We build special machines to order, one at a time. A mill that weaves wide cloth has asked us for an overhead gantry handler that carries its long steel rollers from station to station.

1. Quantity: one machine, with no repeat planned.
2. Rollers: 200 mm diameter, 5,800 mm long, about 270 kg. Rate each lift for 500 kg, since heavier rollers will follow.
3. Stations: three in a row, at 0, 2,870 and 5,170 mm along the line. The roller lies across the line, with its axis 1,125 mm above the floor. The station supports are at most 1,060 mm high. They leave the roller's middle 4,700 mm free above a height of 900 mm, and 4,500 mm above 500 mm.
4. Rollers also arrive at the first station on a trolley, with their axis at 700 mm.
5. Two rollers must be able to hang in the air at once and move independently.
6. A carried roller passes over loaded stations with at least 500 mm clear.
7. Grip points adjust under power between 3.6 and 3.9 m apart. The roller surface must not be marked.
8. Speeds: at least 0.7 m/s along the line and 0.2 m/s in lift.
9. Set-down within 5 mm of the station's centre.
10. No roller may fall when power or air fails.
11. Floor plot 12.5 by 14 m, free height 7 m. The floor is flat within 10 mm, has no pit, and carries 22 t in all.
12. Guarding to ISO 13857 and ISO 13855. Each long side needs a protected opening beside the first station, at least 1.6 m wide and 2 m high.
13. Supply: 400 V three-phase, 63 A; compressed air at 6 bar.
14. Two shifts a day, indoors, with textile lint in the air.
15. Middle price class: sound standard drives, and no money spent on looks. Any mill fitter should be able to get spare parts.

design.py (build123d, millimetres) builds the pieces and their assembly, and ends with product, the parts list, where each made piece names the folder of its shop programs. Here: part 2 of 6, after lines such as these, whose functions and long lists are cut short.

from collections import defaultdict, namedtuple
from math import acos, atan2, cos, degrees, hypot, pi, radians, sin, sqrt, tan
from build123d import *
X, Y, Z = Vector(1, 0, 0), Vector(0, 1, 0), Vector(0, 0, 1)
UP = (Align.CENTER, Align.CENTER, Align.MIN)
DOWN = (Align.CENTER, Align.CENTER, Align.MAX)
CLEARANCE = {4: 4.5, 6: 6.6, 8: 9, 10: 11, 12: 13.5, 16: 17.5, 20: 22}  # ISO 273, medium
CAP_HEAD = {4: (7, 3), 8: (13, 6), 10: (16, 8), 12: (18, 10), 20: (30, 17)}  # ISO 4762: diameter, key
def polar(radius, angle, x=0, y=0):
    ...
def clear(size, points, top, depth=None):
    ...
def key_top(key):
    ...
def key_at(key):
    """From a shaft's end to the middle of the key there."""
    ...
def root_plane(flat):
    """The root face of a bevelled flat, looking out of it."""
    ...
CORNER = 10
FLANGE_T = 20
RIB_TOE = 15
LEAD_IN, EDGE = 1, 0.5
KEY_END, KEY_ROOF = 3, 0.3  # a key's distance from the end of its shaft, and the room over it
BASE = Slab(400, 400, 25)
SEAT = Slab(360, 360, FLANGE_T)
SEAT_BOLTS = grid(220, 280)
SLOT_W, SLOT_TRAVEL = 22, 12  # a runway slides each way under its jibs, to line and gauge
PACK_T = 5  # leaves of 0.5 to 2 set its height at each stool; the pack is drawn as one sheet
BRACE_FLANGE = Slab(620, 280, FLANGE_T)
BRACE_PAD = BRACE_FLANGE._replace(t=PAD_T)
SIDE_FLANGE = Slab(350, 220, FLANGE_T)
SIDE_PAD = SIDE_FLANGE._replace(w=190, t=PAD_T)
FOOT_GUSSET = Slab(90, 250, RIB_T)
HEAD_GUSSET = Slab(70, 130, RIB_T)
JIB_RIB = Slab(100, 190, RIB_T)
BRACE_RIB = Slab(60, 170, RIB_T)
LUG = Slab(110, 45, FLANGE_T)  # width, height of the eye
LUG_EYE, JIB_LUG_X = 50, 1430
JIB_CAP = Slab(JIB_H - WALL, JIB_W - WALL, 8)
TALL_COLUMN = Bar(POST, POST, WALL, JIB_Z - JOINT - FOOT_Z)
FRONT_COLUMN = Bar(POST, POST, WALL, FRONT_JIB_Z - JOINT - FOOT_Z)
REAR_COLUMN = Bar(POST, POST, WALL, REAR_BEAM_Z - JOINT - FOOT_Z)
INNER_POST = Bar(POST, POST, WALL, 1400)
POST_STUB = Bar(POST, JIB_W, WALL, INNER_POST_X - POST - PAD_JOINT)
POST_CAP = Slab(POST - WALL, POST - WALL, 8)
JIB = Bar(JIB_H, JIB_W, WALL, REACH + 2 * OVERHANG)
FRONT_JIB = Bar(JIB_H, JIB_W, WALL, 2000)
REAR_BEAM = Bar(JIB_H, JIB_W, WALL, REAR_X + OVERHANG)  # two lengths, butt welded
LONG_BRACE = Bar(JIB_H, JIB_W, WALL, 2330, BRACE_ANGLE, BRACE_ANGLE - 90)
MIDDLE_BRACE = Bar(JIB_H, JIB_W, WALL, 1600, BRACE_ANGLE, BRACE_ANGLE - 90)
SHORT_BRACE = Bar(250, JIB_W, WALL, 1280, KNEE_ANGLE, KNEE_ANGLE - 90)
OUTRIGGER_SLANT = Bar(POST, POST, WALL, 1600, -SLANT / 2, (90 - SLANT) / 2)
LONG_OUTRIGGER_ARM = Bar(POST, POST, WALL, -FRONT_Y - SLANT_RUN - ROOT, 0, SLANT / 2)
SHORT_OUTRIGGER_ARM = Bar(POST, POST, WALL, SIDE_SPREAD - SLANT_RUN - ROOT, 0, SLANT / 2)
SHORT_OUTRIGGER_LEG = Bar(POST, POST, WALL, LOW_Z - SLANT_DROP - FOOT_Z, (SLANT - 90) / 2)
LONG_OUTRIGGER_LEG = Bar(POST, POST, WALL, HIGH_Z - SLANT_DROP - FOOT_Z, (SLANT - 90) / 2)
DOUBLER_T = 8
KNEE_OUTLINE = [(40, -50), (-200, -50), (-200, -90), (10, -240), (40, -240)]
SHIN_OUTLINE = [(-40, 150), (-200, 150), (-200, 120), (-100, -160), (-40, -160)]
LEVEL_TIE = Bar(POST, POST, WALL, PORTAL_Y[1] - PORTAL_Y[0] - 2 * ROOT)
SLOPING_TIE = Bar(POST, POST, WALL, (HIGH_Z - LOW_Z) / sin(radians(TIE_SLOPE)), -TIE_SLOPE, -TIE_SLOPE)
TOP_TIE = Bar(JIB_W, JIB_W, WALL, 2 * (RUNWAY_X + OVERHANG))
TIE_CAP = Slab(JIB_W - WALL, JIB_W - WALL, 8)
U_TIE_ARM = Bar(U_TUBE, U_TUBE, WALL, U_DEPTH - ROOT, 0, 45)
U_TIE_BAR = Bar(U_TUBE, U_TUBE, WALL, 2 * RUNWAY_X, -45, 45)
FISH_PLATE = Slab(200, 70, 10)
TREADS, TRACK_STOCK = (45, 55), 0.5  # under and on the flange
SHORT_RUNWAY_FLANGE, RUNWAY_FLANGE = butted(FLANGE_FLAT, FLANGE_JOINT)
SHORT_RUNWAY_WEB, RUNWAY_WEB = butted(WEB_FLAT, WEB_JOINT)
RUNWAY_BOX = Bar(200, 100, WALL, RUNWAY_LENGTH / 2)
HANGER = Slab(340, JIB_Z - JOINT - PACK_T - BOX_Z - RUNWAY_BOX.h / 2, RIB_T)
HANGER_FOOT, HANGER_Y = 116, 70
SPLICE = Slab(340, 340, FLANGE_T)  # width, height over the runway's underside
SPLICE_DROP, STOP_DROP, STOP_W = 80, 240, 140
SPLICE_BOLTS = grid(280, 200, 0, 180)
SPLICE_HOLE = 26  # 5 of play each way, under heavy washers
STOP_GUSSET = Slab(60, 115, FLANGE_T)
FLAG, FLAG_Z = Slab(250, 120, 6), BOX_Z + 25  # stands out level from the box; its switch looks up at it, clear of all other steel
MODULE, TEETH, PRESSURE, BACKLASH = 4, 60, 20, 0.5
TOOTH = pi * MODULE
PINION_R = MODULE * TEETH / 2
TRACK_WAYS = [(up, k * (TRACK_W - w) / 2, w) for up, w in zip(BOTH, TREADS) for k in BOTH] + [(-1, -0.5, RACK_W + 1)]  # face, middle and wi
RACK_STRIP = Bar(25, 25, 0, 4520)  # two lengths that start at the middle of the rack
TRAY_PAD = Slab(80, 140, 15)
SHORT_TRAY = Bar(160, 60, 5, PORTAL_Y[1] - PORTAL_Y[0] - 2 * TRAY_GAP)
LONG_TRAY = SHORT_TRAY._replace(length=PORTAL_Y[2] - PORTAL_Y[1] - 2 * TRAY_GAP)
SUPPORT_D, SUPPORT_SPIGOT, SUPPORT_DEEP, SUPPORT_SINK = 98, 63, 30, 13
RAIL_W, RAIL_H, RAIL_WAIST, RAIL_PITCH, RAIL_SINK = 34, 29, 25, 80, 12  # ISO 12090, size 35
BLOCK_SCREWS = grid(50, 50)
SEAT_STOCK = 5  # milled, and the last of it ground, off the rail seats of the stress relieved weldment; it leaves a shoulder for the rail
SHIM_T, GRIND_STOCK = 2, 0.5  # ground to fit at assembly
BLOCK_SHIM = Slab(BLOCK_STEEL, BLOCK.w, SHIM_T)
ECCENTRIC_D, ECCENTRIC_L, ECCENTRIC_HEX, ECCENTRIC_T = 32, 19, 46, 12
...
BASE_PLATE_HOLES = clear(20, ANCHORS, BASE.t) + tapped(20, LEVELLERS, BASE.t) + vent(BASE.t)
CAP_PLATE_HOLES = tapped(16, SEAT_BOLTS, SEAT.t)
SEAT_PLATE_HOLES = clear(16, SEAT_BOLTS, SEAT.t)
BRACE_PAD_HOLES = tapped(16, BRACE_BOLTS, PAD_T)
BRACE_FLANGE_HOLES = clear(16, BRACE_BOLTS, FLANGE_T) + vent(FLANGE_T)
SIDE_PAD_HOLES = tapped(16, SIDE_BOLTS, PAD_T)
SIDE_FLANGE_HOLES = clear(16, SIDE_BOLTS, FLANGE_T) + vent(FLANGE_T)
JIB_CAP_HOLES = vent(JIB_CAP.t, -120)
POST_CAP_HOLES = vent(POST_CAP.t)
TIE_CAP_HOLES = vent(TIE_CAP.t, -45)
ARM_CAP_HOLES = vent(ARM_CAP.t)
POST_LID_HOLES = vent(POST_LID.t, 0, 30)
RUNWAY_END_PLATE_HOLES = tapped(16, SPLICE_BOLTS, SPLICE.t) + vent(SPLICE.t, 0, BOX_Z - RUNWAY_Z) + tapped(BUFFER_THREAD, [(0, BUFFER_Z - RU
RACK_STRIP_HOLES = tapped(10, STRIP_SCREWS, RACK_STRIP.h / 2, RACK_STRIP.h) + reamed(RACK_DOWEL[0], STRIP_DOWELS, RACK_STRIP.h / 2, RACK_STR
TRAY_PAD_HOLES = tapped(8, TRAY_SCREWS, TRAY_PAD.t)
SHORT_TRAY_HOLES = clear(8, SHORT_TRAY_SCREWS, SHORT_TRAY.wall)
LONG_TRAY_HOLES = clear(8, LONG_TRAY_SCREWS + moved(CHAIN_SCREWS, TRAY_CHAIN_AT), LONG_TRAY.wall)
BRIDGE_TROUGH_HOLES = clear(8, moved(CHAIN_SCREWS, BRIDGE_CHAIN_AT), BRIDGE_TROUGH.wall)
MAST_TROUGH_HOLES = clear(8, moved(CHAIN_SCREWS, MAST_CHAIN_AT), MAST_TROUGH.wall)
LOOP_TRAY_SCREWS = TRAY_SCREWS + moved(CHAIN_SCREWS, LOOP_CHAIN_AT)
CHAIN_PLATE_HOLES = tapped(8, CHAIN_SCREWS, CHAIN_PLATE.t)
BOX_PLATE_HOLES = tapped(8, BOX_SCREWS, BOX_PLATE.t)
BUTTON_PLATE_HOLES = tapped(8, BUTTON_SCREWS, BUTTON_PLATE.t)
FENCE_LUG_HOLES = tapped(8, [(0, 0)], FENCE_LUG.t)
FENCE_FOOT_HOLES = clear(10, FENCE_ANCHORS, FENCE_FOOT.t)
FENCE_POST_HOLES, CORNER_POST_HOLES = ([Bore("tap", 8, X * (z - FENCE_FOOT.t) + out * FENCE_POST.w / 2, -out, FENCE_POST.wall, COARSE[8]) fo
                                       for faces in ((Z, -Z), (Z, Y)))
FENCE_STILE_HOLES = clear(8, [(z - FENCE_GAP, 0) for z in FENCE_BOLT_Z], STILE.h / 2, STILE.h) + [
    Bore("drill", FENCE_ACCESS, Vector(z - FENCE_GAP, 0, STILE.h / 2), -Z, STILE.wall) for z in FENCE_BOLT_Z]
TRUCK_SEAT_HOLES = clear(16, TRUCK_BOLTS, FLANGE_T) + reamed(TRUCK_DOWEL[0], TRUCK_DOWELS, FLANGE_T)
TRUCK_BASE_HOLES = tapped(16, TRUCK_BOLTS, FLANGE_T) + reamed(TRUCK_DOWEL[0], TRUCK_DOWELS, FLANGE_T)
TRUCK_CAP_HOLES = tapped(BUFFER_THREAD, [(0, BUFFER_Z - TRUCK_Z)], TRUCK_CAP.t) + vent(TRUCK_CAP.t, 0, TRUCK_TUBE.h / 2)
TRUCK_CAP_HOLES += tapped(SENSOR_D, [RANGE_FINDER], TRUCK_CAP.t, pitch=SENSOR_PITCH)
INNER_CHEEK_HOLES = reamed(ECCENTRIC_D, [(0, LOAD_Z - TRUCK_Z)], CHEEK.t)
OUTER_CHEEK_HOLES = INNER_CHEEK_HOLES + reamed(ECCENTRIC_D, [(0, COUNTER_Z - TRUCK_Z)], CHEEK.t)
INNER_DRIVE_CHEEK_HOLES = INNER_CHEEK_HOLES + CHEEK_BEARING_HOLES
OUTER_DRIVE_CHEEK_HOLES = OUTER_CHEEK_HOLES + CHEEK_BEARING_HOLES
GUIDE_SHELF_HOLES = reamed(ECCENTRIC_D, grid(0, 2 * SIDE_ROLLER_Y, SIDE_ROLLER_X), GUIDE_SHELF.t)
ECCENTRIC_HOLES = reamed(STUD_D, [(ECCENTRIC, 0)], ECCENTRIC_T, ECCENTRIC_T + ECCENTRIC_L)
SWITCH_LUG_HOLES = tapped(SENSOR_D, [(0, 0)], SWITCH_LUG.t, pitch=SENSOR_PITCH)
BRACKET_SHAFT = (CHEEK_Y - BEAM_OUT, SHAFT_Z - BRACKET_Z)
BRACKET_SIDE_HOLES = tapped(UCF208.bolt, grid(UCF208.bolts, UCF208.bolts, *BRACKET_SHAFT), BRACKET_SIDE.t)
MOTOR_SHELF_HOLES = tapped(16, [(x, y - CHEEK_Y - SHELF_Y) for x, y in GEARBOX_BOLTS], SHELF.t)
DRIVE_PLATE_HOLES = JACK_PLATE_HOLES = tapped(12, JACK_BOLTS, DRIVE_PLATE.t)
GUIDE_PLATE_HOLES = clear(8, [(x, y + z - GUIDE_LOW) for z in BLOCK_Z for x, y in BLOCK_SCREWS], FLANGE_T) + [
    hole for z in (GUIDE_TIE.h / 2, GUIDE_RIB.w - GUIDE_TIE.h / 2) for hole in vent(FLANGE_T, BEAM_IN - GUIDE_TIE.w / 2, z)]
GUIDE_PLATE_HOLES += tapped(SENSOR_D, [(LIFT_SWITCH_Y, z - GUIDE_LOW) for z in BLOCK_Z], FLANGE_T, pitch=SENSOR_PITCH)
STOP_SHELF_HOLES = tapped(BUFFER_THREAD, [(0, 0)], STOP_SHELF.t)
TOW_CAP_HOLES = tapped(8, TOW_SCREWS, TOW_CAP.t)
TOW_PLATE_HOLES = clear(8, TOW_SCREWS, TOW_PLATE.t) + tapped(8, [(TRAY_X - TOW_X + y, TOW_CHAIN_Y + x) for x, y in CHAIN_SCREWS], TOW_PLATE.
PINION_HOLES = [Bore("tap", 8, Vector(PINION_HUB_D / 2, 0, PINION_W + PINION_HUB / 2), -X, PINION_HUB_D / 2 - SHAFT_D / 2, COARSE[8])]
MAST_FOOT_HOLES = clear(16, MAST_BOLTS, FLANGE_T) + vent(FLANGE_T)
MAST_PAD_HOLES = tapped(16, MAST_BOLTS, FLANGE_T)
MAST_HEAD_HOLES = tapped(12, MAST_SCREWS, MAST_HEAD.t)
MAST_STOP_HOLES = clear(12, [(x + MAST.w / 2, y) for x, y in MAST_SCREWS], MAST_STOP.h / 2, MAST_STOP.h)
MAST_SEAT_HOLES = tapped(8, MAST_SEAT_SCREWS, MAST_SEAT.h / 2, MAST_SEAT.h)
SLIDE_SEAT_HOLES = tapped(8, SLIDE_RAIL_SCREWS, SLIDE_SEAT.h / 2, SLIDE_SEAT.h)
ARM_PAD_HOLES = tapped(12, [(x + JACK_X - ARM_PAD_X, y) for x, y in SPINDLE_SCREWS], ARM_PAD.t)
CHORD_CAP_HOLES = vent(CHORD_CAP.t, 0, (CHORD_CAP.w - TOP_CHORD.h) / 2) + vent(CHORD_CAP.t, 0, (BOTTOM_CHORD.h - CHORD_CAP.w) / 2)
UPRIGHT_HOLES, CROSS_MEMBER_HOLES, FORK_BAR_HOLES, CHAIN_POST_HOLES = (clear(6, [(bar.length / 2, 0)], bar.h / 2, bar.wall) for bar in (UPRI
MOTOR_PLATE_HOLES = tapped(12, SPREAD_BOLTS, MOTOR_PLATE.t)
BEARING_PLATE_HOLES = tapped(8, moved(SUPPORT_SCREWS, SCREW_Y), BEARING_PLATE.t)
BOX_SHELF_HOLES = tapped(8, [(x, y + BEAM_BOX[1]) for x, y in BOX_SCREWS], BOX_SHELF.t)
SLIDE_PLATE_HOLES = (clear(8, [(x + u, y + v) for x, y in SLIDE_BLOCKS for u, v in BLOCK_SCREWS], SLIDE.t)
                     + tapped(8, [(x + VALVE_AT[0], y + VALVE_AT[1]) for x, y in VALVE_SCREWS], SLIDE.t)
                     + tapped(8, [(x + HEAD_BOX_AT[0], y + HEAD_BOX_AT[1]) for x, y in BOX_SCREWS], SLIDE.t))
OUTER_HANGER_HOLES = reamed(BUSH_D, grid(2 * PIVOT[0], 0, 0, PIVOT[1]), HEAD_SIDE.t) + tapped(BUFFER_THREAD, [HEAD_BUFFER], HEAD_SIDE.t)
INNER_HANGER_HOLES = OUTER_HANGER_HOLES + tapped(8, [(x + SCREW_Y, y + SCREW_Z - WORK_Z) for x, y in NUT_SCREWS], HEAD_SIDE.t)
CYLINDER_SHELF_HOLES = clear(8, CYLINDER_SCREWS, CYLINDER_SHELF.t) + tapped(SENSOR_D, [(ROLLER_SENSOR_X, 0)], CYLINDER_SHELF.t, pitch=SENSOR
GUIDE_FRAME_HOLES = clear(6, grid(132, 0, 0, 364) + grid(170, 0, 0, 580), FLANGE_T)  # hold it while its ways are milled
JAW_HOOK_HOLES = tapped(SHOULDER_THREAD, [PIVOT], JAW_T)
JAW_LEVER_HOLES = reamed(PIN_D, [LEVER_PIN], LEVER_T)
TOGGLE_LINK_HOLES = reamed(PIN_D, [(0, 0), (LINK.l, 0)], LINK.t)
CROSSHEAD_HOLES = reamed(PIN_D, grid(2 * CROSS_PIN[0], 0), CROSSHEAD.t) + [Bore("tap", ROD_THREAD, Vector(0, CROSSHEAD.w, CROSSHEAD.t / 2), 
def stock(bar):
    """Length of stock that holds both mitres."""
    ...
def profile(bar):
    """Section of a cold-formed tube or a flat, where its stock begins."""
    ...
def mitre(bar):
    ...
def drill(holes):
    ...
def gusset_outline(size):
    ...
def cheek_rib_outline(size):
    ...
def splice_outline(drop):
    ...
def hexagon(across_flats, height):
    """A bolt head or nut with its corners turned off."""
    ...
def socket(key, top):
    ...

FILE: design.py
def cap_screw(d, length):
    head, key = CAP_HEAD[d]
    with BuildPart() as part:
        Cylinder(d / 2, length, align=DOWN)
        chamfer(part.edges().sort_by(Axis.Z)[0], 0.6)
        Cylinder(head / 2, d, align=UP)
        extrude(socket(key, d), amount=-0.55 * d, mode=Mode.SUBTRACT)
    return part.part


def set_screw(d, length):
    with BuildPart() as part:
        Cylinder(d / 2, length, align=DOWN)
        chamfer(part.edges().sort_by(Axis.Z)[0], 0.6)
        extrude(socket(d / 2, 0), amount=-0.4 * length, mode=Mode.SUBTRACT)
    return part.part


def rail_section(play):
    w, n, h = RAIL_W / 2 + play, RAIL_WAIST / 2 + play, RAIL_H
    half = [(w, -play), (w, 0.45 * h), (n, 0.58 * h), (n, 0.68 * h), (w, 0.8 * h), (w, 0.95 * h + play), (w - 0.05 * h, h + play)]
    with BuildSketch(Plane.YZ) as sketch:
        Polygon(*half, *[(-x, y) for x, y in reversed(half)], align=None)
    return sketch.sketch


def gear_outline():
    """Involute teeth, the first one on +x."""
    base, root, tip = PINION_R * cos(radians(PRESSURE)), PINION_R - 1.25 * MODULE, PINION_R + MODULE

    def half_tooth(radius):
        lean = acos(base / radius)
        return degrees((TOOTH / 2 - BACKLASH) / (2 * PINION_R) + tan(radians(PRESSURE)) - radians(PRESSURE) - tan(lean) + lean)

    step = 360 / TEETH
    arcs = []
    for a in (k * step for k in range(TEETH)):
        arcs += [[polar(r, a - half_tooth(r)) for r in (root, PINION_R, tip)],
                 [polar(tip, a + k * half_tooth(tip)) for k in (-1, 0, 1)],
                 [polar(r, a + half_tooth(r)) for r in (tip, PINION_R, root)],
                 [polar(root, a + turn) for turn in (half_tooth(root), step / 2, step - half_tooth(root))]]
    return Face(Wire([Edge.make_three_point_arc(*arc) for arc in arcs]))


def wires(opening, pitch=MESH_PITCH):
    """Two crossed layers of wire that lap the frame of a fence panel."""
    width, height = opening + FENCE_TUBE, STILE.length - FENCE_TUBE  # the round wire is drawn square
    with GridLocations(pitch[0], 0, int(width // pitch[0]) + 1, 1):
        Box(MESH_WIRE, height, MESH_WIRE, align=UP)
    with Locations((0, 0, MESH_WIRE)), GridLocations(0, pitch[1], 1, int(height // pitch[1]) + 1):
        Box(width, MESH_WIRE, MESH_WIRE, align=UP)


def disc(d, z0, z1, mode=Mode.ADD, x=0, y=0):
    """A round step on an upright axis."""
    with Locations((x, y, z0)):
        Cylinder(d / 2, z1 - z0, align=UP, mode=mode)


def barrel(d, x0, x1, mode=Mode.ADD, y=0, z=0):
    """A round step on an axis along x."""
    with Locations(Plane((x0, y, z), z_dir=X)):
        Cylinder(d / 2, x1 - x0, align=UP, mode=mode)


def block(length, width, z0, z1, radius=0, mode=Mode.ADD, x=0, y=0):
    with BuildSketch(Plane((x, y, z0))) as sketch:
        RectangleRounded(length, width, radius) if radius else Rectangle(length, width)
    extrude(sketch.sketch, amount=z1 - z0, mode=mode)


def channel(bar):
    """Section of a channel with its back on the xy plane."""
    with BuildSketch(Plane.YZ) as sketch:
        Rectangle(bar.w, bar.h, align=(Align.CENTER, Align.MIN))
        with Locations((0, bar.wall)):
            Rectangle(bar.w - 2 * bar.wall, bar.h, align=(Align.CENTER, Align.MIN), mode=Mode.SUBTRACT)
    return sketch.sketch


def track_section(bar):
    """The ground flange of a runway, where its stock begins; its top is +y."""
    with BuildSketch(Plane.YZ.offset((bar.length - stock(bar)) / 2)) as sketch:
        Rectangle(bar.w, bar.h)
        for up, middle, width in TRACK_WAYS:
            with Locations((up * bar.w / 2, middle)):
                Rectangle(2 * TRACK_STOCK, width, mode=Mode.SUBTRACT)
    return sketch.sketch


def rail_seat(bar):
    """The seat of a rail along a flat, with a shoulder on one side."""
    block(bar.length, bar.w, bar.h / 2 - SEAT_STOCK, bar.h / 2, mode=Mode.SUBTRACT, x=bar.length / 2, y=(RAIL_W - bar.w) / 2)


def sunk_key(key, middle, along=Z, out=X, mode=Mode.ADD):
    """A key in a shaft, or its seat; middle lies on the shaft's axis."""
    with BuildSketch(Plane(middle + out * (key.shaft / 2 - key.deep), x_dir=along, z_dir=out)) as sketch:
        SlotOverall(key.l, key.w)
    extrude(sketch.sketch, amount=key.t, mode=mode)


def keyway(key, z0, z1):
    roof = key_top(key) + KEY_ROOF
    block(roof, key.w, z0, z1, mode=Mode.SUBTRACT, x=roof / 2)


def dowel(d, length):
    with BuildPart() as part:
        Cylinder(d / 2, length, align=UP)
        chamfer(part.edges().filter_by(GeomType.CIRCLE), d / 10)
    return part.part


def barrel_sensor():
    with BuildPart() as part:
        disc(SENSOR_D, -SENSOR_NOSE, SENSOR_TAIL - 12)
        chamfer(part.edges().sort_by(Axis.Z)[0], EDGE)
        disc(12, 0, SENSOR_TAIL)  # M12 plug
        add(hexagon(24, 4))
    return part.part


def junction_box(sockets):
    """Each socket is (side, place along that side, size)."""
    with BuildPart() as part:
        block(BOX_PLATE.l - 10, 40, 0, EAR_T, CORNER)
        block(JUNCTION.l - 2 * LID_LAP, JUNCTION.w - 2 * LID_LAP, 0, JUNCTION.t - 20, 6)
        block(JUNCTION.l, JUNCTION.w, JUNCTION.t - 20, JUNCTION.t, 8)  # lid
        for out, along, size in sockets:
            with BuildSketch(Plane(out * (BOX_END if out.X else BOX_SIDE) + Z.cross(out) * along + Z * GLAND, Z.cross(out), out)):
                RectangleRounded(*size, 6)
            extrude(amount=-SOCKET)
        drill(clear(8, BOX_SCREWS, EAR_T))
    return part.part


# ================================================================ pieces
# ---------------------------------------------------------------- frame
def make_tall_column():
    with BuildPart() as part:
        extrude(profile(TALL_COLUMN), amount=TALL_COLUMN.length)
    return part.part


def make_front_column():
    with BuildPart() as part:
        extrude(profile(FRONT_COLUMN), amount=FRONT_COLUMN.length)
    return part.part


def make_rear_column():
    with BuildPart() as part:
        extrude(profile(REAR_COLUMN), amount=REAR_COLUMN.length)
    return part.part


def make_inner_post():
    with BuildPart() as part:
        extrude(profile(INNER_POST), amount=INNER_POST.length)
    return part.part


def make_post_stub():
    with BuildPart() as part:
        extrude(profile(POST_STUB), amount=POST_STUB.length)
    return part.part


def make_jib():
    with BuildPart() as part:
        extrude(profile(JIB), amount=JIB.length)
    return part.part


def make_front_jib():
    with BuildPart() as part:
        extrude(profile(FRONT_JIB), amount=FRONT_JIB.length)
    return part.part


def make_rear_beam():
    with BuildPart() as part:
        extrude(profile(REAR_BEAM), amount=REAR_BEAM.length)
    return part.part


def make_level_tie():
    with BuildPart() as part:
        extrude(profile(LEVEL_TIE), amount=LEVEL_TIE.length)
    return part.part


def make_top_tie():
    with BuildPart() as part:
        extrude(profile(TOP_TIE), amount=TOP_TIE.length)
    return part.part


def make_long_brace():
    with BuildPart() as part:
        extrude(profile(LONG_BRACE), amount=stock(LONG_BRACE))
        mitre(LONG_BRACE)
    return part.part


def make_middle_brace():
    with BuildPart() as part:
        extrude(profile(MIDDLE_BRACE), amount=stock(MIDDLE_BRACE))
        mitre(MIDDLE_BRACE)
    return part.part


def make_short_brace():
    with BuildPart() as part:
        extrude(profile(SHORT_BRACE), amount=stock(SHORT_BRACE))
        mitre(SHORT_BRACE)
    return part.part


def make_long_outrigger_arm():
    with BuildPart() as part:
        extrude(profile(LONG_OUTRIGGER_ARM), amount=stock(LONG_OUTRIGGER_ARM))
        mitre(LONG_OUTRIGGER_ARM)
    return part.part


def make_short_outrigger_arm():
    with BuildPart() as part:
        extrude(profile(SHORT_OUTRIGGER_ARM), amount=stock(SHORT_OUTRIGGER_ARM))
        mitre(SHORT_OUTRIGGER_ARM)
    return part.part


def make_outrigger_slant():
    with BuildPart() as part:
        extrude(profile(OUTRIGGER_SLANT), amount=stock(OUTRIGGER_SLANT))
        mitre(OUTRIGGER_SLANT)
    return part.part


def make_short_outrigger_leg():
    with BuildPart() as part:
        extrude(profile(SHORT_OUTRIGGER_LEG), amount=stock(SHORT_OUTRIGGER_LEG))
        mitre(SHORT_OUTRIGGER_LEG)
    return part.part


def make_long_outrigger_leg():
    with BuildPart() as part:
        extrude(profile(LONG_OUTRIGGER_LEG), amount=stock(LONG_OUTRIGGER_LEG))
        mitre(LONG_OUTRIGGER_LEG)
    return part.part


def make_sloping_tie():
    with BuildPart() as part:
        extrude(profile(SLOPING_TIE), amount=stock(SLOPING_TIE))
        mitre(SLOPING_TIE)
    return part.part


def make_u_tie_arm():
    with BuildPart() as part:
        extrude(profile(U_TIE_ARM), amount=stock(U_TIE_ARM))
        mitre(U_TIE_ARM)
    return part.part


def make_u_tie_bar():
    with BuildPart() as part:
        extrude(profile(U_TIE_BAR), amount=stock(U_TIE_BAR))
        mitre(U_TIE_BAR)
    return part.part


def make_base_plate():
    with BuildPart() as part:
        with BuildSketch():
            RectangleRounded(BASE.l, BASE.w, CORNER)
        extrude(amount=BASE.t)
        drill(BASE_PLATE_HOLES)
    return part.part


def make_cap_plate():
    with BuildPart() as part:
        with BuildSketch():
            RectangleRounded(SEAT.l, SEAT.w, CORNER)
        extrude(amount=SEAT.t)
        drill(CAP_PLATE_HOLES)
    return part.part


def make_seat_plate():
    with BuildPart() as part:
        with BuildSketch():
            RectangleRounded(SEAT.l, SEAT.w, CORNER)
        extrude(amount=SEAT.t)
        drill(SEAT_PLATE_HOLES)
    return part.part


def make_slotted_seat():
    with BuildPart() as part:
        with BuildSketch():
            RectangleRounded(SEAT.l, SEAT.w, CORNER)
            with Locations(*SEAT_BOLTS):
                SlotCenterToCenter(2 * SLOT_TRAVEL, SLOT_W, mode=Mode.SUBTRACT)
        extrude(amount=SEAT.t)
    return part.part


def make_shim_pack():
    with BuildPart() as part:
        with BuildSketch():
            RectangleRounded(SEAT.l, SEAT.w, CORNER)
            with Locations(*SEAT_BOLTS):
                Circle(CLEARANCE[16] / 2, mode=Mode.SUBTRACT)
        extrude(amount=PACK_T)
    return part.part


def make_brace_pad():
    with BuildPart() as part:
        with BuildSketch():
            RectangleRounded(BRACE_PAD.l, BRACE_PAD.w, CORNER)
        extrude(amount=BRACE_PAD.t)
        drill(BRACE_PAD_HOLES)
    return part.part


def make_brace_flange():
    with BuildPart() as part:
        with BuildSketch():
            RectangleRounded(BRACE_FLANGE.l, BRACE_FLANGE.w, CORNER)
        extrude(amount=BRACE_FLANGE.t)
        drill(BRACE_FLANGE_HOLES)
    return part.part


def make_side_pad():
    with BuildPart() as part:
        with BuildSketch():
            RectangleRounded(SIDE_PAD.l, SIDE_PAD.w, CORNER)
        extrude(amount=SIDE_PAD.t)
        drill(SIDE_PAD_HOLES)
    return part.part


def make_side_flange():
    with BuildPart() as part:
        with BuildSketch():
            RectangleRounded(SIDE_FLANGE.l, SIDE_FLANGE.w, CORNER)
        extrude(amount=SIDE_FLANGE.t)
        drill(SIDE_FLANGE_HOLES)
    return part.part


def make_jib_cap():
    with BuildPart() as part:
        with BuildSketch():
            RectangleRounded(JIB_CAP.l, JIB_CAP.w, CORNER)
        extrude(amount=JIB_CAP.t)
        drill(JIB_CAP_HOLES)
    return part.part


def make_post_cap():
    with BuildPart() as part:
        with BuildSketch():
            RectangleRounded(POST_CAP.l, POST_CAP.w, CORNER)
        extrude(amount=POST_CAP.t)
        drill(POST_CAP_HOLES)
    return part.part


def make_tie_cap():
    with BuildPart() as part:
        with BuildSketch():
            RectangleRounded(TIE_CAP.l, TIE_CAP.w, CORNER)
        extrude(amount=TIE_CAP.t)
        drill(TIE_CAP_HOLES)
    return part.part


def make_fish_plate():
    with BuildPart() as part:
        with BuildSketch():
            RectangleRounded(FISH_PLATE.l, FISH_PLATE.w, CORNER)
        extrude(amount=FISH_PLATE.t)
    return part.part


def make_foot_gusset():
    with BuildPart() as part:
        with BuildSketch():
            Polygon(*gusset_outline(FOOT_GUSSET), align=None)
        extrude(amount=FOOT_GUSSET.t)
    return part.part


def make_head_gusset():
    with BuildPart() as part:
        with BuildSketch():
            Polygon(*gusset_outline(HEAD_GUSSET), align=None)
        extrude(amount=HEAD_GUSSET.t)
    return part.part


def make_jib_rib():
    with BuildPart() as part:
        with BuildSketch():
            Polygon(*gusset_outline(JIB_RIB), align=None)
        extrude(amount=JIB_RIB.t)
    return part.part


def make_brace_rib():
    with BuildPart() as part:
        with BuildSketch():
            Polygon(*gusset_outline(BRACE_RIB), align=None)
        extrude(amount=BRACE_RIB.t)
    return part.part


def make_knee_doubler():
    with BuildPart() as part:
        with BuildSketch():
            Polygon(*KNEE_OUTLINE, align=None)
        extrude(amount=DOUBLER_T)
    return part.part


def make_shin_doubler():
    with BuildPart() as part:
        with BuildSketch():
            Polygon(*SHIN_OUTLINE, align=None)
        extrude(amount=DOUBLER_T)
    return part.part


def make_stool_web():
    with BuildPart() as part:
        with BuildSketch():
            Polygon((-HANGER_FOOT / 2, 0), (HANGER_FOOT / 2, 0), (HANGER.l / 2, HANGER.w - RIB_TOE), (HANGER.l / 2, HANGER.w),
                    (-HANGER.l / 2, HANGER.w), (-HANGER.l / 2, HANGER.w - RIB_TOE), align=None)
        extrude(amount=HANGER.t)
    return part.part


def make_lifting_lug():
    with BuildPart() as part:
        with BuildSketch():
            Rectangle(LUG.l, LUG.w, align=(Align.CENTER, Align.MIN))
            with Locations((0, LUG.w)):
                Circle(LUG.l / 2)
                Circle(LUG_EYE / 2, mode=Mode.SUBTRACT)
            Rectangle(LUG.l, LUG.w, align=(Align.CENTER, Align.MAX), mode=Mode.SUBTRACT)
        extrude(amount=LUG.t)
    return part.part


def make_box_plate():
    with BuildPart() as part:
        with BuildSketch():
            RectangleRounded(BOX_PLATE.l, BOX_PLATE.w, CORNER)
        extrude(amount=BOX_PLATE.t)
        drill(BOX_PLATE_HOLES)
    return part.part


def make_button_plate():
    with BuildPart() as part:
        with BuildSketch():
            RectangleRounded(BUTTON_PLATE.l, BUTTON_PLATE.w, CORNER)
        extrude(amount=BUTTON_PLATE.t)
        drill(BUTTON_PLATE_HOLES)
    return part.part


def make_fence_lug():
    with BuildPart() as part:
        with BuildSketch():
            Rectangle(FENCE_LUG.l, FENCE_LUG.w)
        extrude(amount=FENCE_LUG.t)
        drill(FENCE_LUG_HOLES)
    return part.part


def make_curtain_stay():
    with BuildPart() as part:
        extrude(profile(CURTAIN_STAY), amount=CURTAIN_STAY.length)
    return part.part


# ---------------------------------------------------------------- runways
def make_runway_box():
    with BuildPart() as part:
        extrude(profile(RUNWAY_BOX), amount=RUNWAY_BOX.length)
    return part.part


def make_runway_web():
    with BuildPart() as part:
        extrude(profile(RUNWAY_WEB), amount=stock(RUNWAY_WEB))
        mitre(RUNWAY_WEB)
        split(bisect_by=root_plane(RUNWAY_WEB), keep=Keep.BOTTOM)
    return part.part


def make_short_runway_web():
    with BuildPart() as part:
        extrude(profile(SHORT_RUNWAY_WEB), amount=stock(SHORT_RUNWAY_WEB))
        mitre(SHORT_RUNWAY_WEB)
        split(bisect_by=root_plane(SHORT_RUNWAY_WEB), keep=Keep.BOTTOM)
    return part.part


def make_runway_flange():
    with BuildPart() as part:
        extrude(track_section(RUNWAY_FLANGE), amount=stock(RUNWAY_FLANGE))
        mitre(RUNWAY_FLANGE)
        split(bisect_by=root_plane(RUNWAY_FLANGE), keep=Keep.BOTTOM)
    return part.part


def make_short_runway_flange():
    with BuildPart() as part:
        extrude(track_section(SHORT_RUNWAY_FLANGE), amount=stock(SHORT_RUNWAY_FLANGE))
        mitre(SHORT_RUNWAY_FLANGE)
        split(bisect_by=root_plane(SHORT_RUNWAY_FLANGE), keep=Keep.BOTTOM)
    return part.part


def make_rack_strip():
    with BuildPart() as part:
        extrude(profile(RACK_STRIP), amount=RACK_STRIP.length)
        drill(RACK_STRIP_HOLES)
    return part.part


def make_splice_plate():
    with BuildPart() as part:
        with BuildSketch():
            Polygon(*splice_outline(SPLICE_DROP), align=None)
            with Locations(*SPLICE_BOLTS):
                Circle(SPLICE_HOLE / 2, mode=Mode.SUBTRACT)
        extrude(amount=SPLICE.t)
    return part.part


def make_runway_end_plate():
    with BuildPart() as part:
        with BuildSketch():
            Polygon(*splice_outline(STOP_DROP), align=None)
        extrude(amount=SPLICE.t)
        drill(RUNWAY_END_PLATE_HOLES)
    return part.part


def make_stop_gusset():
    with BuildPart() as part:
        with BuildSketch():
            Polygon(*gusset_outline(STOP_GUSSET), align=None)
        extrude(amount=STOP_GUSSET.t)
    return part.part


def make_switch_flag():
    with BuildPart() as part:
        with BuildSketch():
            Rectangle(FLAG.l, FLAG.w)
        extrude(amount=FLAG.t)
    return part.part


def make_tray_pad():
    with BuildPart() as part:
        with BuildSketch():
            RectangleRounded(TRAY_PAD.l, TRAY_PAD.w, CORNER)
        extrude(amount=TRAY_PAD.t)
        drill(TRAY_PAD_HOLES)
    return part.part


def make_short_chain_tray():
    with BuildPart() as part:
        extrude(channel(SHORT_TRAY), amount=SHORT_TRAY.length)
        drill(SHORT_TRAY_HOLES)
    return part.part


def make_long_chain_tray():
    with BuildPart() as part:
        extrude(channel(LONG_TRAY), amount=LONG_TRAY.length)
        drill(LONG_TRAY_HOLES)
    return part.part


# ---------------------------------------------------------------- fence
def make_fence_post():
    with BuildPart() as part:
        extrude(profile(FENCE_POST), amount=FENCE_POST.length)
        drill(FENCE_POST_HOLES)
    return part.part


def make_corner_post():
    with BuildPart() as part:
        extrude(profile(FENCE_POST), amount=FENCE_POST.length)
        drill(CORNER_POST_HOLES)
    return part.part


def make_fence_foot():
    with BuildPart() as part:
        with BuildSketch():
            RectangleRounded(FENCE_FOOT.l, FENCE_FOOT.w, CORNER)
        extrude(amount=FENCE_FOOT.t)
        drill(FENCE_FOOT_HOLES)
    return part.part


def make_fence_stile():
    with BuildPart() as part:
        extrude(profile(STILE), amount=STILE.length)
        drill(FENCE_STILE_HOLES)
    return part.part


def make_wide_fence_rail():
    with BuildPart() as part:
        extrude(profile(WIDE_RAIL), amount=WIDE_RAIL.length)
    return part.part


def make_middle_fence_rail():
    with BuildPart() as part:
        extrude(profile(MIDDLE_RAIL), amount=MIDDLE_RAIL.length)
    return part.part


def make_narrow_fence_rail():
    with BuildPart() as part:
        extrude(profile(NARROW_RAIL), amount=NARROW_RAIL.length)
    return part.part


def make_short_fence_rail():
    with BuildPart() as part:
        extrude(profile(SHORT_RAIL), amount=SHORT_RAIL.length)
    return part.part


def make_side_fence_rail():
    with BuildPart() as part:
        extrude(profile(SIDE_RAIL), amount=SIDE_RAIL.length)
    return part.part


def make_corner_fence_rail():
    with BuildPart() as part:
        extrude(profile(CORNER_RAIL), amount=CORNER_RAIL.length)
    return part.part


def make_rear_fence_rail():
    with BuildPart() as part:
        extrude(profile(REAR_RAIL), amount=REAR_RAIL.length)
    return part.part


# ---------------------------------------------------------------- bridges
def make_bridge_beam():
    with BuildPart() as part:
        extrude(profile(BRIDGE_BEAM), amount=BRIDGE_BEAM.length)
    return part.part


def make_bridge_end_plate():
    with BuildPart() as part:
        with BuildSketch():
            Rectangle(BRIDGE_END.l, BRIDGE_END.w)
        extrude(amount=BRIDGE_END.t)
    return part.part


def make_truck_seat():
    with BuildPart() as part:
        with BuildSketch():
            RectangleRounded(TRUCK_SEAT.l, TRUCK_SEAT.w, CORNER)
        extrude(amount=TRUCK_SEAT.t)
        drill(TRUCK_SEAT_HOLES)
    return part.part


def make_truck_base():
    with BuildPart() as part:
        with BuildSketch():
            RectangleRounded(TRUCK_SEAT.l, TRUCK_SEAT.w, CORNER)
        extrude(amount=TRUCK_SEAT.t)
        drill(TRUCK_BASE_HOLES)
    return part.part


def make_truck_tube():
    with BuildPart() as part:
        extrude(profile(TRUCK_TUBE), amount=TRUCK_TUBE.length)
    return part.part


def make_truck_cap():
    with BuildPart() as part:
        with BuildSketch() as outline:
            Rectangle(TRUCK_CAP.l, TRUCK_CAP.w, align=(Align.CENTER, Align.MIN))
            chamfer(outline.vertices().group_by(Axis.Y)[-1], 3 * CORNER)
        extrude(amount=TRUCK_CAP.t)
        drill(TRUCK_CAP_HOLES)
    return part.part


def make_outer_cheek():
    with BuildPart() as part:
        with BuildSketch():
            Rectangle(CHEEK.l, CHEEK.w, align=(Align.CENTER, Align.MIN))
        extrude(amount=CHEEK.t)
        drill(OUTER_CHEEK_HOLES)
    return part.part


def make_inner_cheek():
    with BuildPart() as part:
        with BuildSketch():
            Rectangle(CHEEK.l, CHEEK.w, align=(Align.CENTER, Align.MIN))
        extrude(amount=CHEEK.t)
        drill(INNER_CHEEK_HOLES)
    return part.part


def make_outer_drive_cheek():
    with BuildPart() as part:
        with BuildSketch():
            Rectangle(CHEEK.l, CHEEK.w, align=(Align.CENTER, Align.MIN))
            with Locations((0, SHAFT_Z - TRUCK_Z)):
                Circle(SHAFT_HOLE / 2, mode=Mode.SUBTRACT)
        extrude(amount=CHEEK.t)
        drill(OUTER_DRIVE_CHEEK_HOLES)
    return part.part


def make_inner_drive_cheek():
    with BuildPart() as part:
        with BuildSketch():
            Rectangle(CHEEK.l, CHEEK.w, align=(Align.CENTER, Align.MIN))
            with Locations((0, SHAFT_Z - TRUCK_Z)):
                Circle(SHAFT_HOLE / 2, mode=Mode.SUBTRACT)
        extrude(amount=CHEEK.t)
        drill(INNER_DRIVE_CHEEK_HOLES)
    return part.part


def make_middle_cheek():
    with BuildPart() as part:
        with BuildSketch():
            Rectangle(MIDDLE_CHEEK.l, MIDDLE_CHEEK.w, align=(Align.CENTER, Align.MIN))
        extrude(amount=MIDDLE_CHEEK.t)
    return part.part


def make_outer_cheek_rib():
    with BuildPart() as part:
        with BuildSketch():
            Polygon(*cheek_rib_outline(CHEEK_RIB), align=None)
        extrude(amount=CHEEK_RIB.t)
    return part.part

def make_middle_cheek_rib():
    with BuildPart() as part:
        with BuildSketch():
            Polygon(*cheek_rib_outline(MIDDLE_RIB), align=None)
        extrude(amount=MIDDLE_RIB.t)
    return part.part


def make_inner_cheek_rib():
    with BuildPart() as part:
        with BuildSketch():
            Polygon(*cheek_rib_outline(INNER_RIB), align=None)
        extrude(amount=INNER_RIB.t)
    return part.part


def make_cheek_skirt():
    with BuildPart() as part:
        with BuildSketch():
            Rectangle(SKIRT.l, SKIRT.w)
        extrude(amount=SKIRT.t)
    return part.part


def make_guide_shelf():
    with BuildPart() as part:
        with BuildSketch():
            with Locations((CHEEK_IN, 0)):
                Rectangle(GUIDE_SHELF.l, GUIDE_SHELF.w, align=(Align.MIN, Align.CENTER))
            with Locations((SIDE_ROLLER_X, 0)):
                Rectangle(GUIDE_ARM_W, 2 * CHEEK_Y - CHEEK.l)  # reaches from cheek to cheek
        extrude(amount=GUIDE_SHELF.t)
        drill(GUIDE_SHELF_HOLES)
    return part.part


def make_switch_finger():
    with BuildPart() as part:
        with BuildSketch():
            Rectangle(FINGER.l, FINGER.w, align=(Align.CENTER, Align.MIN))
            with Locations((0, FINGER.w)):
                Circle(FINGER.l / 2)
        extrude(amount=FINGER.t)
    return part.part


def make_switch_lug():
    with BuildPart() as part:
        with BuildSketch():
            Rectangle(SWITCH_LUG.l, SWITCH_LUG.w)
        extrude(amount=SWITCH_LUG.t)
        drill(SWITCH_LUG_HOLES)
    return part.part


def make_bracket_side():
    with BuildPart() as part:
        with BuildSketch():
            Polygon(*cheek_rib_outline(BRACKET_SIDE), align=None)
            with Locations(BRACKET_SHAFT):
                Circle(SHAFT_HOLE / 2, mode=Mode.SUBTRACT)
        extrude(amount=BRACKET_SIDE.t)
        drill(BRACKET_SIDE_HOLES)
    return part.part


def make_bracket_top():
    with BuildPart() as part:
        with BuildSketch():
            Rectangle(BRACKET_TOP.l, BRACKET_TOP.w)
        extrude(amount=BRACKET_TOP.t)
    return part.part


def make_bracket_front():
    with BuildPart() as part:
        with BuildSketch():
            Rectangle(BRACKET_FRONT.l, BRACKET_FRONT.w)
        extrude(amount=BRACKET_FRONT.t)
    return part.part


def make_motor_shelf():
    with BuildPart() as part:
        with BuildSketch():
            RectangleRounded(SHELF.l, SHELF.w, CORNER)
        extrude(amount=SHELF.t)
        drill(MOTOR_SHELF_HOLES)
    return part.part


def make_shelf_gusset():
    with BuildPart() as part:
        with BuildSketch():
            Polygon(*gusset_outline(SHELF_GUSSET), align=None)
        extrude(amount=SHELF_GUSSET.t)
    return part.part


def make_eye_post():
    with BuildPart() as part:
        extrude(profile(EYE_POST), amount=EYE_POST.length)
    return part.part


def make_post_lid():
    with BuildPart() as part:
        with BuildSketch():
            RectangleRounded(POST_LID.l, POST_LID.w, CORNER)
        extrude(amount=POST_LID.t)
        drill(POST_LID_HOLES)
    return part.part


def make_tow_arm():
    with BuildPart() as part:
        extrude(profile(TOW_ARM), amount=TOW_ARM.length)
    return part.part


def make_tow_cap():
    with BuildPart() as part:
        with BuildSketch():
            RectangleRounded(TOW_CAP.l, TOW_CAP.w, CORNER)
        extrude(amount=TOW_CAP.t)
        drill(TOW_CAP_HOLES)
    return part.part


def make_tow_plate():
    with BuildPart() as part:
        with BuildSketch():
            with Locations(((TOW_PLATE.l - TOW_CAP.l) / 2, (TOW_PLATE.w - TOW_CAP.w) / 2)):
                RectangleRounded(TOW_PLATE.l, TOW_PLATE.w, CORNER)
        extrude(amount=TOW_PLATE.t)
        drill(TOW_PLATE_HOLES)
    return part.part


def make_bridge_trough():
    with BuildPart() as part:
        extrude(channel(BRIDGE_TROUGH), amount=BRIDGE_TROUGH.length)
        drill(BRIDGE_TROUGH_HOLES)
    return part.part


def make_drive_plate():
    with BuildPart() as part:
        with BuildSketch():
            RectangleRounded(DRIVE_PLATE.l, DRIVE_PLATE.w, CORNER)
        extrude(amount=DRIVE_PLATE.t)
        drill(DRIVE_PLATE_HOLES)
    return part.part


def make_jack_plate():
    with BuildPart() as part:
        with BuildSketch():
            RectangleRounded(DRIVE_PLATE.l, DRIVE_PLATE.w, CORNER)
            Circle(SPINDLE_FLANGE / 2 + 5, mode=Mode.SUBTRACT)
        extrude(amount=DRIVE_PLATE.t)
        drill(JACK_PLATE_HOLES)
    return part.part


def make_guide_plate():
    with BuildPart() as part:
        with BuildSketch():
            high, deck = GUIDE_HIGH - GUIDE_LOW, DECK_Z - GUIDE_LOW
            under = deck - BRIDGE_BEAM.h
            Polygon((-GUIDE_FRONT, 0), (BEAM_IN, 0), (BEAM_IN, high), (-GUIDE_FRONT, high), (-GUIDE_FRONT, deck + GUIDE_TAPER),
                    (-BEAM_IN, deck), (-BEAM_IN, under), (-GUIDE_FRONT, under - GUIDE_TAPER), align=None)
        extrude(amount=FLANGE_T)
        drill(GUIDE_PLATE_HOLES)
    return part.part


def make_guide_rib():
    with BuildPart() as part:
        with BuildSketch():
            end, deck = STOP_SHELF.l - FLANGE_T, DECK_Z - GUIDE_LOW  # over the deck it leaves room for the jack's brake
            Polygon((0, 0), (end, 0), (GUIDE_RIB.l, 2 * GUIDE_TAPER), (GUIDE_RIB.l, deck - BRIDGE_BEAM.h / 2), (end, deck), (end, GUIDE_RIB.w), (0, GUIDE_RIB.w), align=None)
        extrude(amount=GUIDE_RIB.t)
    return part.part


def make_stop_shelf():
    with BuildPart() as part:
        with BuildSketch():
            Rectangle(STOP_SHELF.l, STOP_SHELF.w)
        extrude(amount=STOP_SHELF.t)
        drill(STOP_SHELF_HOLES)
    return part.part


def make_guide_tie():
    with BuildPart() as part:
        extrude(profile(GUIDE_TIE), amount=GUIDE_TIE.length)
    return part.part


# ---------------------------------------------------------------- travel and lift drives
def make_pinion():
    with BuildPart() as part:
        extrude(gear_outline(), amount=PINION_W, dir=Z)
        Cylinder(PINION_HUB_D / 2, PINION_W + PINION_HUB, align=UP)
        Cylinder(SHAFT_D / 2, PINION_W + PINION_HUB, align=UP, mode=Mode.SUBTRACT)
        rims = part.edges().filter_by(GeomType.CIRCLE).filter_by(lambda edge: edge.is_closed).group_by(Axis.Z)
        chamfer(rims[0] + rims[-1], LEAD_IN)
        keyway(KEY, 0, PINION_W + PINION_HUB)
        drill(PINION_HOLES)
    return part.part


def make_pinion_shaft():
    with BuildPart() as part:
        Cylinder((SHAFT_D - SHAFT_PLAY) / 2, PINION_SHAFT_L, align=UP)
        chamfer(part.edges().filter_by(GeomType.CIRCLE), LEAD_IN)
        disc(SHAFT_D + PINION_GRIP, PINION_AT, SHOULDER_FROM)
        disc(PINION_SHOULDER, SHOULDER_FROM, SHOULDER_TO)
        sunk_key(KEY, Z * KEY_AT, mode=Mode.SUBTRACT)
        sunk_key(TYRE_KEY, Z * key_at(TYRE_KEY), mode=Mode.SUBTRACT)
    return part.part


def make_pinion_sleeve():
    with BuildPart() as part:
        Cylinder(SLEEVE_D / 2, SLEEVE_L, align=UP)
        Hole(SLEEVE_D / 2 - SLEEVE_WALL)
    return part.part


def make_cross_shaft():
    with BuildPart() as part:
        Cylinder((SHAFT_D - SHAFT_PLAY) / 2, CROSS_SHAFT_L, align=UP)
        chamfer(part.edges().filter_by(GeomType.CIRCLE), LEAD_IN)
        sunk_key(TYRE_KEY, Z * (CROSS_SHAFT_L - key_at(TYRE_KEY)), mode=Mode.SUBTRACT)
    return part.part


def make_long_line_shaft():
    with BuildPart() as part:
        Cylinder((LINE_D - SHAFT_PLAY) / 2, LONG_LINE_L, align=UP)
        chamfer(part.edges().filter_by(GeomType.CIRCLE), LEAD_IN)
        for z in (key_at(LINE_KEY), LONG_LINE_L - key_at(LINE_KEY)):
            sunk_key(LINE_KEY, Z * z, mode=Mode.SUBTRACT)
    return part.part


def make_short_line_shaft():
    with BuildPart() as part:
        Cylinder((LINE_D - SHAFT_PLAY) / 2, SHORT_LINE_L, align=UP)
        chamfer(part.edges().filter_by(GeomType.CIRCLE), LEAD_IN)
        for z in (key_at(LINE_KEY), SHORT_LINE_L - key_at(LINE_KEY)):
            sunk_key(LINE_KEY, Z * z, mode=Mode.SUBTRACT)
    return part.part


def make_eccentric_bush():
    with BuildPart() as part:
        Cylinder((ECCENTRIC_D - SHAFT_PLAY) / 2, ECCENTRIC_L, align=DOWN)
        chamfer(part.edges().sort_by(Axis.Z)[0], EDGE)
        with BuildSketch():
            RegularPolygon(ECCENTRIC_HEX / 2, 6, major_radius=False)
        extrude(amount=ECCENTRIC_T)
        drill(ECCENTRIC_HOLES)
    return part.part


# ---------------------------------------------------------------- masts
def make_mast():
    with BuildPart() as part:
        extrude(profile(MAST), amount=MAST.length)
    return part.part


def make_mast_foot():
    with BuildPart() as part:
        with BuildSketch():
            RectangleRounded(MAST_FOOT.l, MAST_FOOT.w, CORNER)
        extrude(amount=MAST_FOOT.t)
        drill(MAST_FOOT_HOLES)
    return part.part


def make_mast_head():
    with BuildPart() as part:
        with BuildSketch():
            RectangleRounded(MAST_HEAD.l, MAST_HEAD.w, CORNER)
        extrude(amount=MAST_HEAD.t)
        drill(MAST_HEAD_HOLES)
    return part.part


def make_mast_stop():
    with BuildPart() as part:
        extrude(profile(MAST_STOP), amount=MAST_STOP.length)
        drill(MAST_STOP_HOLES)
    return part.part


def make_lift_flag():
    with BuildPart() as part:
        extrude(profile(LIFT_FLAG), amount=LIFT_FLAG.length)
    return part.part


def make_mast_trough():
    with BuildPart() as part:
        extrude(channel(MAST_TROUGH), amount=MAST_TROUGH.length)
        drill(MAST_TROUGH_HOLES)
    return part.part


def make_block_shim():
    with BuildPart() as part:
        with BuildSketch():
            RectangleRounded(BLOCK_SHIM.l, BLOCK_SHIM.w, 3)
            with Locations(*BLOCK_SCREWS):
                Circle(CLEARANCE[8] / 2, mode=Mode.SUBTRACT)
        extrude(amount=SHIM_T)
    return part.part


def make_drive_shim():
    with BuildPart() as part:
        with BuildSketch():
            RectangleRounded(JACK_FOOT.l, JACK_FOOT.w, CORNER)
            Circle(SPINDLE_FLANGE / 2 + 5, mode=Mode.SUBTRACT)
            with Locations(*JACK_BOLTS):
                Circle(CLEARANCE[12] / 2, mode=Mode.SUBTRACT)
        extrude(amount=SHIM_T)
    return part.part


def make_arm_gusset():
    with BuildPart() as part:
        with BuildSketch():
            Polygon(*gusset_outline(ARM_GUSSET), align=None)
        extrude(amount=ARM_GUSSET.t)
    return part.part


def make_mast_seat():
    with BuildPart() as part:
        extrude(profile(MAST_SEAT), amount=MAST_SEAT.length)
        rail_seat(MAST_SEAT)
        drill(MAST_SEAT_HOLES)
    return part.part


def make_slide_seat():
    with BuildPart() as part:
        extrude(profile(SLIDE_SEAT), amount=SLIDE_SEAT.length)
        rail_seat(SLIDE_SEAT)
        drill(SLIDE_SEAT_HOLES)
    return part.part


def make_mast_arm():
    with BuildPart() as part:
        extrude(profile(MAST_ARM), amount=MAST_ARM.length)
    return part.part


def make_arm_pad():
    with BuildPart() as part:
        with BuildSketch():
            RectangleRounded(ARM_PAD.l, ARM_PAD.w, CORNER)
        extrude(amount=ARM_PAD.t)
        drill(ARM_PAD_HOLES)
    return part.part


def make_arm_cap():
    with BuildPart() as part:
        with BuildSketch():
            RectangleRounded(ARM_CAP.l, ARM_CAP.w, CORNER)
        extrude(amount=ARM_CAP.t)
        drill(ARM_CAP_HOLES)
    return part.part


# ---------------------------------------------------------------- gripper beams
def make_top_chord():
    with BuildPart() as part:
        extrude(profile(TOP_CHORD), amount=TOP_CHORD.length)
    return part.part


def make_bottom_chord():
    with BuildPart() as part:
        extrude(profile(BOTTOM_CHORD), amount=BOTTOM_CHORD.length)
    return part.part


def make_upright():
    with BuildPart() as part:
        extrude(profile(UPRIGHT), amount=UPRIGHT.length)
        drill(UPRIGHT_HOLES)
    return part.part


def make_cross_member():
    with BuildPart() as part:
        extrude(profile(CROSS_MEMBER), amount=CROSS_MEMBER.length)
        drill(CROSS_MEMBER_HOLES)
    return part.part


def make_fork_bar():
    with BuildPart() as part:
        extrude(profile(FORK_BAR), amount=FORK_BAR.length)
        drill(FORK_BAR_HOLES)
    return part.part


def make_chain_post():
    with BuildPart() as part:
        extrude(profile(CHAIN_POST), amount=CHAIN_POST.length)
        drill(CHAIN_POST_HOLES)
    return part.part


def make_chord_cap():
    with BuildPart() as part:
        with BuildSketch():
            RectangleRounded(CHORD_CAP.l, CHORD_CAP.w, CORNER)
        extrude(amount=CHORD_CAP.t)
        drill(CHORD_CAP_HOLES)
    return part.part


def make_mast_pad():
    with BuildPart() as part:
        with BuildSketch():
            RectangleRounded(MAST_PAD.l, MAST_PAD.w, CORNER)
        extrude(amount=MAST_PAD.t)
        drill(MAST_PAD_HOLES)
    return part.part


def make_motor_plate():
    with BuildPart() as part:
        with BuildSketch():
            RectangleRounded(MOTOR_PLATE.l, MOTOR_PLATE.w, CORNER)
            with Locations((0, MOTOR_WINDOW[2])):
                RectangleRounded(*MOTOR_WINDOW[:2], CORNER, mode=Mode.SUBTRACT)
        extrude(amount=MOTOR_PLATE.t)
        drill(MOTOR_PLATE_HOLES)
    return part.part


def make_bearing_plate():
    with BuildPart() as part:
        with BuildSketch():
            Rectangle(BEARING_PLATE.l, BEARING_PLATE.w)
            with Locations((SCREW_Y, 0)):
                Circle(SUPPORT_SPIGOT / 2 + 0.5, mode=Mode.SUBTRACT)
        extrude(amount=BEARING_PLATE.t)
        drill(BEARING_PLATE_HOLES)
    return part.part


def make_box_shelf():
    with BuildPart() as part:
        with BuildSketch():
            RectangleRounded(BOX_SHELF.l, BOX_SHELF.w, CORNER)
        extrude(amount=BOX_SHELF.t)
        drill(BOX_SHELF_HOLES)
    return part.part


def make_centring_fork():
    with BuildPart() as part:
        with BuildSketch():
            axis = WORK_Z - BEAM_LOW
            half = [(FORK_THROAT, axis + FORK_RISE), (FORK_THROAT, axis), (FORK_MOUTH, -FORK.w), (FORK.l / 2, -FORK.w), (FORK.l / 2, 0)]
            Polygon(*half, *[(-x, y) for x, y in reversed(half)], align=None)
            with Locations((0, axis + FORK_RISE)):
                Circle(FORK_THROAT, mode=Mode.SUBTRACT)
        extrude(amount=FORK.t)
    return part.part


def make_loop_tray():
    with BuildPart() as part:
        with BuildSketch(Plane.YZ.offset(-TRAY_PAD.l / 2)) as outline:
            Rectangle(LOOP_TRAY.w, LOOP_TRAY_H, align=(Align.CENTER, Align.MIN))
            fillet(outline.vertices().group_by(Axis.Y)[0], LOOP_TRAY_R + LOOP_TRAY.t)
            with Locations((0, LOOP_TRAY.t)):
                RectangleRounded(LOOP_TRAY.w - 2 * LOOP_TRAY.t, 2 * LOOP_TRAY_H, LOOP_TRAY_R, align=(Align.CENTER, Align.MIN), mode=Mode.SUBTRACT)
        extrude(amount=LOOP_TRAY.l)
        drill(clear(8, LOOP_TRAY_SCREWS, LOOP_TRAY.t))
    return part.part


# ---------------------------------------------------------------- heads and jaws
def make_slide_plate():
    with BuildPart() as part:
        with BuildSketch():
            Rectangle(SLIDE.l, SLIDE.w)
            RectangleRounded(SLIDE_WINDOW, SLIDE_WINDOW, CORNER, mode=Mode.SUBTRACT)
        extrude(amount=SLIDE.t)
        drill(SLIDE_PLATE_HOLES)
    return part.part


def make_slide_rib():
    with BuildPart() as part:
        with BuildSketch():
            Rectangle(SLIDE_RIB.l, SLIDE_RIB.w)
        extrude(amount=SLIDE_RIB.t)
    return part.part


def make_chain_plate():
    with BuildPart() as part:
        with BuildSketch():
            RectangleRounded(CHAIN_PLATE.l, CHAIN_PLATE.w, CORNER)
        extrude(amount=CHAIN_PLATE.t)
        drill(CHAIN_PLATE_HOLES)
    return part.part


def make_inner_hanger():
    with BuildPart() as part:
        with BuildSketch() as outline:
            with Locations((0, HEAD_SIDE.w)):
                Rectangle(HEAD_SIDE.l, SLIDE_Z - HEAD_SIDE.w, align=(Align.CENTER, Align.MIN))
            fillet(outline.vertices().group_by(Axis.Y)[0], JAW_BOSS)
            with Locations((0, HEAD_WINDOW[2])):
                RectangleRounded(*HEAD_WINDOW[:2], 2 * CORNER, mode=Mode.SUBTRACT)
            with Locations((SCREW_Y, SCREW_Z - WORK_Z)):
                Circle(NUT_D / 2 + 0.5, mode=Mode.SUBTRACT)
        extrude(amount=HEAD_SIDE.t)
        drill(INNER_HANGER_HOLES)
    return part.part


def make_outer_hanger():
    with BuildPart() as part:
        with BuildSketch() as outline:
            with Locations((0, HEAD_SIDE.w)):
                Rectangle(HEAD_SIDE.l, SLIDE_Z - HEAD_SIDE.w, align=(Align.CENTER, Align.MIN))
            fillet(outline.vertices().group_by(Axis.Y)[0], JAW_BOSS)
            with Locations((0, HEAD_WINDOW[2])):
                RectangleRounded(*HEAD_WINDOW[:2], 2 * CORNER, mode=Mode.SUBTRACT)
            with Locations((SCREW_Y, SCREW_Z - WORK_Z)):
                Circle(NUT_D / 2 + 0.5, mode=Mode.SUBTRACT)
        extrude(amount=HEAD_SIDE.t)
        drill(OUTER_HANGER_HOLES)
    return part.part


def make_cylinder_shelf():
    with BuildPart() as part:
        with BuildSketch():
            Rectangle(CYLINDER_SHELF.l, CYLINDER_SHELF.w)
            Circle(COLLAR_D / 2 + 0.5, mode=Mode.SUBTRACT)
        extrude(amount=CYLINDER_SHELF.t)
        drill(CYLINDER_SHELF_HOLES)
    return part.part


def guide_frame_outline(gap):
    """A U whose legs stand gap apart, and are narrow where the jaws' levers swing in."""
    half = [*GUIDE_OUTLINE, (GUIDE_OUTLINE[-1][0], CYLINDER_Z - CYLINDER_SHELF.t)]
    with BuildSketch() as sketch:
        Polygon(*half, *[(-x, y) for x, y in reversed(half)], align=None)
        with Locations((0, GUIDE_SILL + (GUIDE_GAP - gap) / 2)):
            RectangleRounded(gap, CYLINDER_Z, GUIDE_CORNER, align=(Align.CENTER, Align.MIN), mode=Mode.SUBTRACT)
    return sketch.sketch


def make_guide_frame():
    with BuildPart() as part:
        extrude(guide_frame_outline(GUIDE_GAP), amount=FLANGE_T)
        drill(GUIDE_FRAME_HOLES)
    return part.part


def make_jaw_hook():
    with BuildPart() as part:
        with BuildSketch():
            seat = Vector(polar(WORK_D / 2 + JAW_PAD.h + PAD_BAR.h, -PAD_ANGLE))
            slope = Vector(polar(1, PAD_ANGLE))
            tip, throat = seat - slope * PAD_BAR.w / 2, seat + slope * (JAW_THROAT - seat.X) / slope.X
            y, z = PIVOT
            Polygon(tip, (WORK_D / 2, JAW_LOW), (JAW_BACK, JAW_LOW), (JAW_BACK, JAW_WAIST), (y + JAW_BOSS, z + JAW_BOSS), (y - JAW_BOSS, z + JAW_BOSS),
                    (y - JAW_BOSS, z - JAW_BOSS), (JAW_THROAT, JAW_WAIST), throat, align=None)
        extrude(amount=JAW_T)
        drill(JAW_HOOK_HOLES)
    return part.part


def make_jaw_tube():
    with BuildPart() as part:
        extrude(profile(JAW_TUBE), amount=JAW_TUBE.length)
    return part.part


def make_pad_bar():
    with BuildPart() as part:
        extrude(profile(PAD_BAR), amount=PAD_BAR.length)
    return part.part


def make_jaw_pad():  # polyurethane, bonded to its bar
    with BuildPart() as part:
        extrude(profile(JAW_PAD), amount=JAW_PAD.length)
    return part.part


def make_jaw_face():
    with BuildPart() as part:
        with BuildSketch():
            Rectangle(JAW_FACE.l, JAW_FACE.w, align=(Align.CENTER, Align.MIN))
            with Locations((0, JAW_SILL)):
                RectangleRounded(JAW_WINDOW, JAW_FACE.w, CORNER, align=(Align.CENTER, Align.MIN), mode=Mode.SUBTRACT)
        extrude(amount=JAW_FACE.t)
    return part.part


def make_jaw_lever():
    with BuildPart() as part:
        with BuildSketch():
            foot = PIVOT[1] + JAW_TUBE.h / 2
            Polygon((PIVOT[0] - LEVER_FOOT / 2, foot), (PIVOT[0] + LEVER_FOOT / 2, foot), polar(LEVER_EYE, -25, *LEVER_PIN), polar(LEVER_EYE, 160, *LEVER_PIN), align=None)
            with Locations(LEVER_PIN):
                Circle(LEVER_EYE)
        extrude(amount=LEVER_T)
        drill(JAW_LEVER_HOLES)
    return part.part


def make_toggle_link():
    with BuildPart() as part:
        with BuildSketch():
            with Locations((LINK.l / 2, 0)):
                SlotCenterToCenter(LINK.l, LINK.w)
        extrude(amount=LINK.t)
        drill(TOGGLE_LINK_HOLES)
    return part.part


def make_crosshead():
    with BuildPart() as part:
        with BuildSketch():
            with Locations((0, CROSSHEAD.w)):
                Rectangle(CROSSHEAD.l, CROSSHEAD_H, align=(Align.CENTER, Align.MAX))
        extrude(amount=CROSSHEAD.t)
        drill(CROSSHEAD_HOLES)
        with Locations(Plane(CROSSHEAD_HOLES[-1].at, z_dir=-Y)):
            Cylinder((ROD_THREAD - ROD_PITCH) / 2, CROSSHEAD_HOLES[-1].depth + 3 * ROD_PITCH, align=UP, mode=Mode.SUBTRACT)
    return part.part


def make_toggle_pin():
    with BuildPart() as part:
        Cylinder((PIN_D - PIN_PLAY) / 2, PIN_GRIP + CLIP_W + PIN_TAIL, align=UP)
        Cylinder(PIN_HEAD / 2, PIN_HEAD_T, align=DOWN)
        ends = part.edges().filter_by(GeomType.CIRCLE).sort_by(Axis.Z)
        chamfer([ends[0], ends[-1]], EDGE)
        with BuildSketch(Plane.XY.offset(PIN_GRIP)):
            Circle(PIN_D / 2)
            Circle(CLIP_GROOVE / 2, mode=Mode.SUBTRACT)
        extrude(amount=CLIP_W, mode=Mode.SUBTRACT)
    return part.part


def make_pivot_bush():
    with BuildPart() as part:
        Cylinder((BUSH_D + BUSH_GRIP) / 2, HEAD_SIDE.t, align=UP)
        chamfer(part.edges().sort_by(Axis.Z)[-1], EDGE)
        Cylinder(BUSH_FLANGE / 2, BUSH_FLANGE_T, align=DOWN)
        Hole(BUSH_BORE / 2)
        chamfer(part.edges().filter_by(GeomType.CIRCLE).group_by(Axis.Z)[-1].sort_by(SortBy.RADIUS)[0], EDGE)
    return part.part
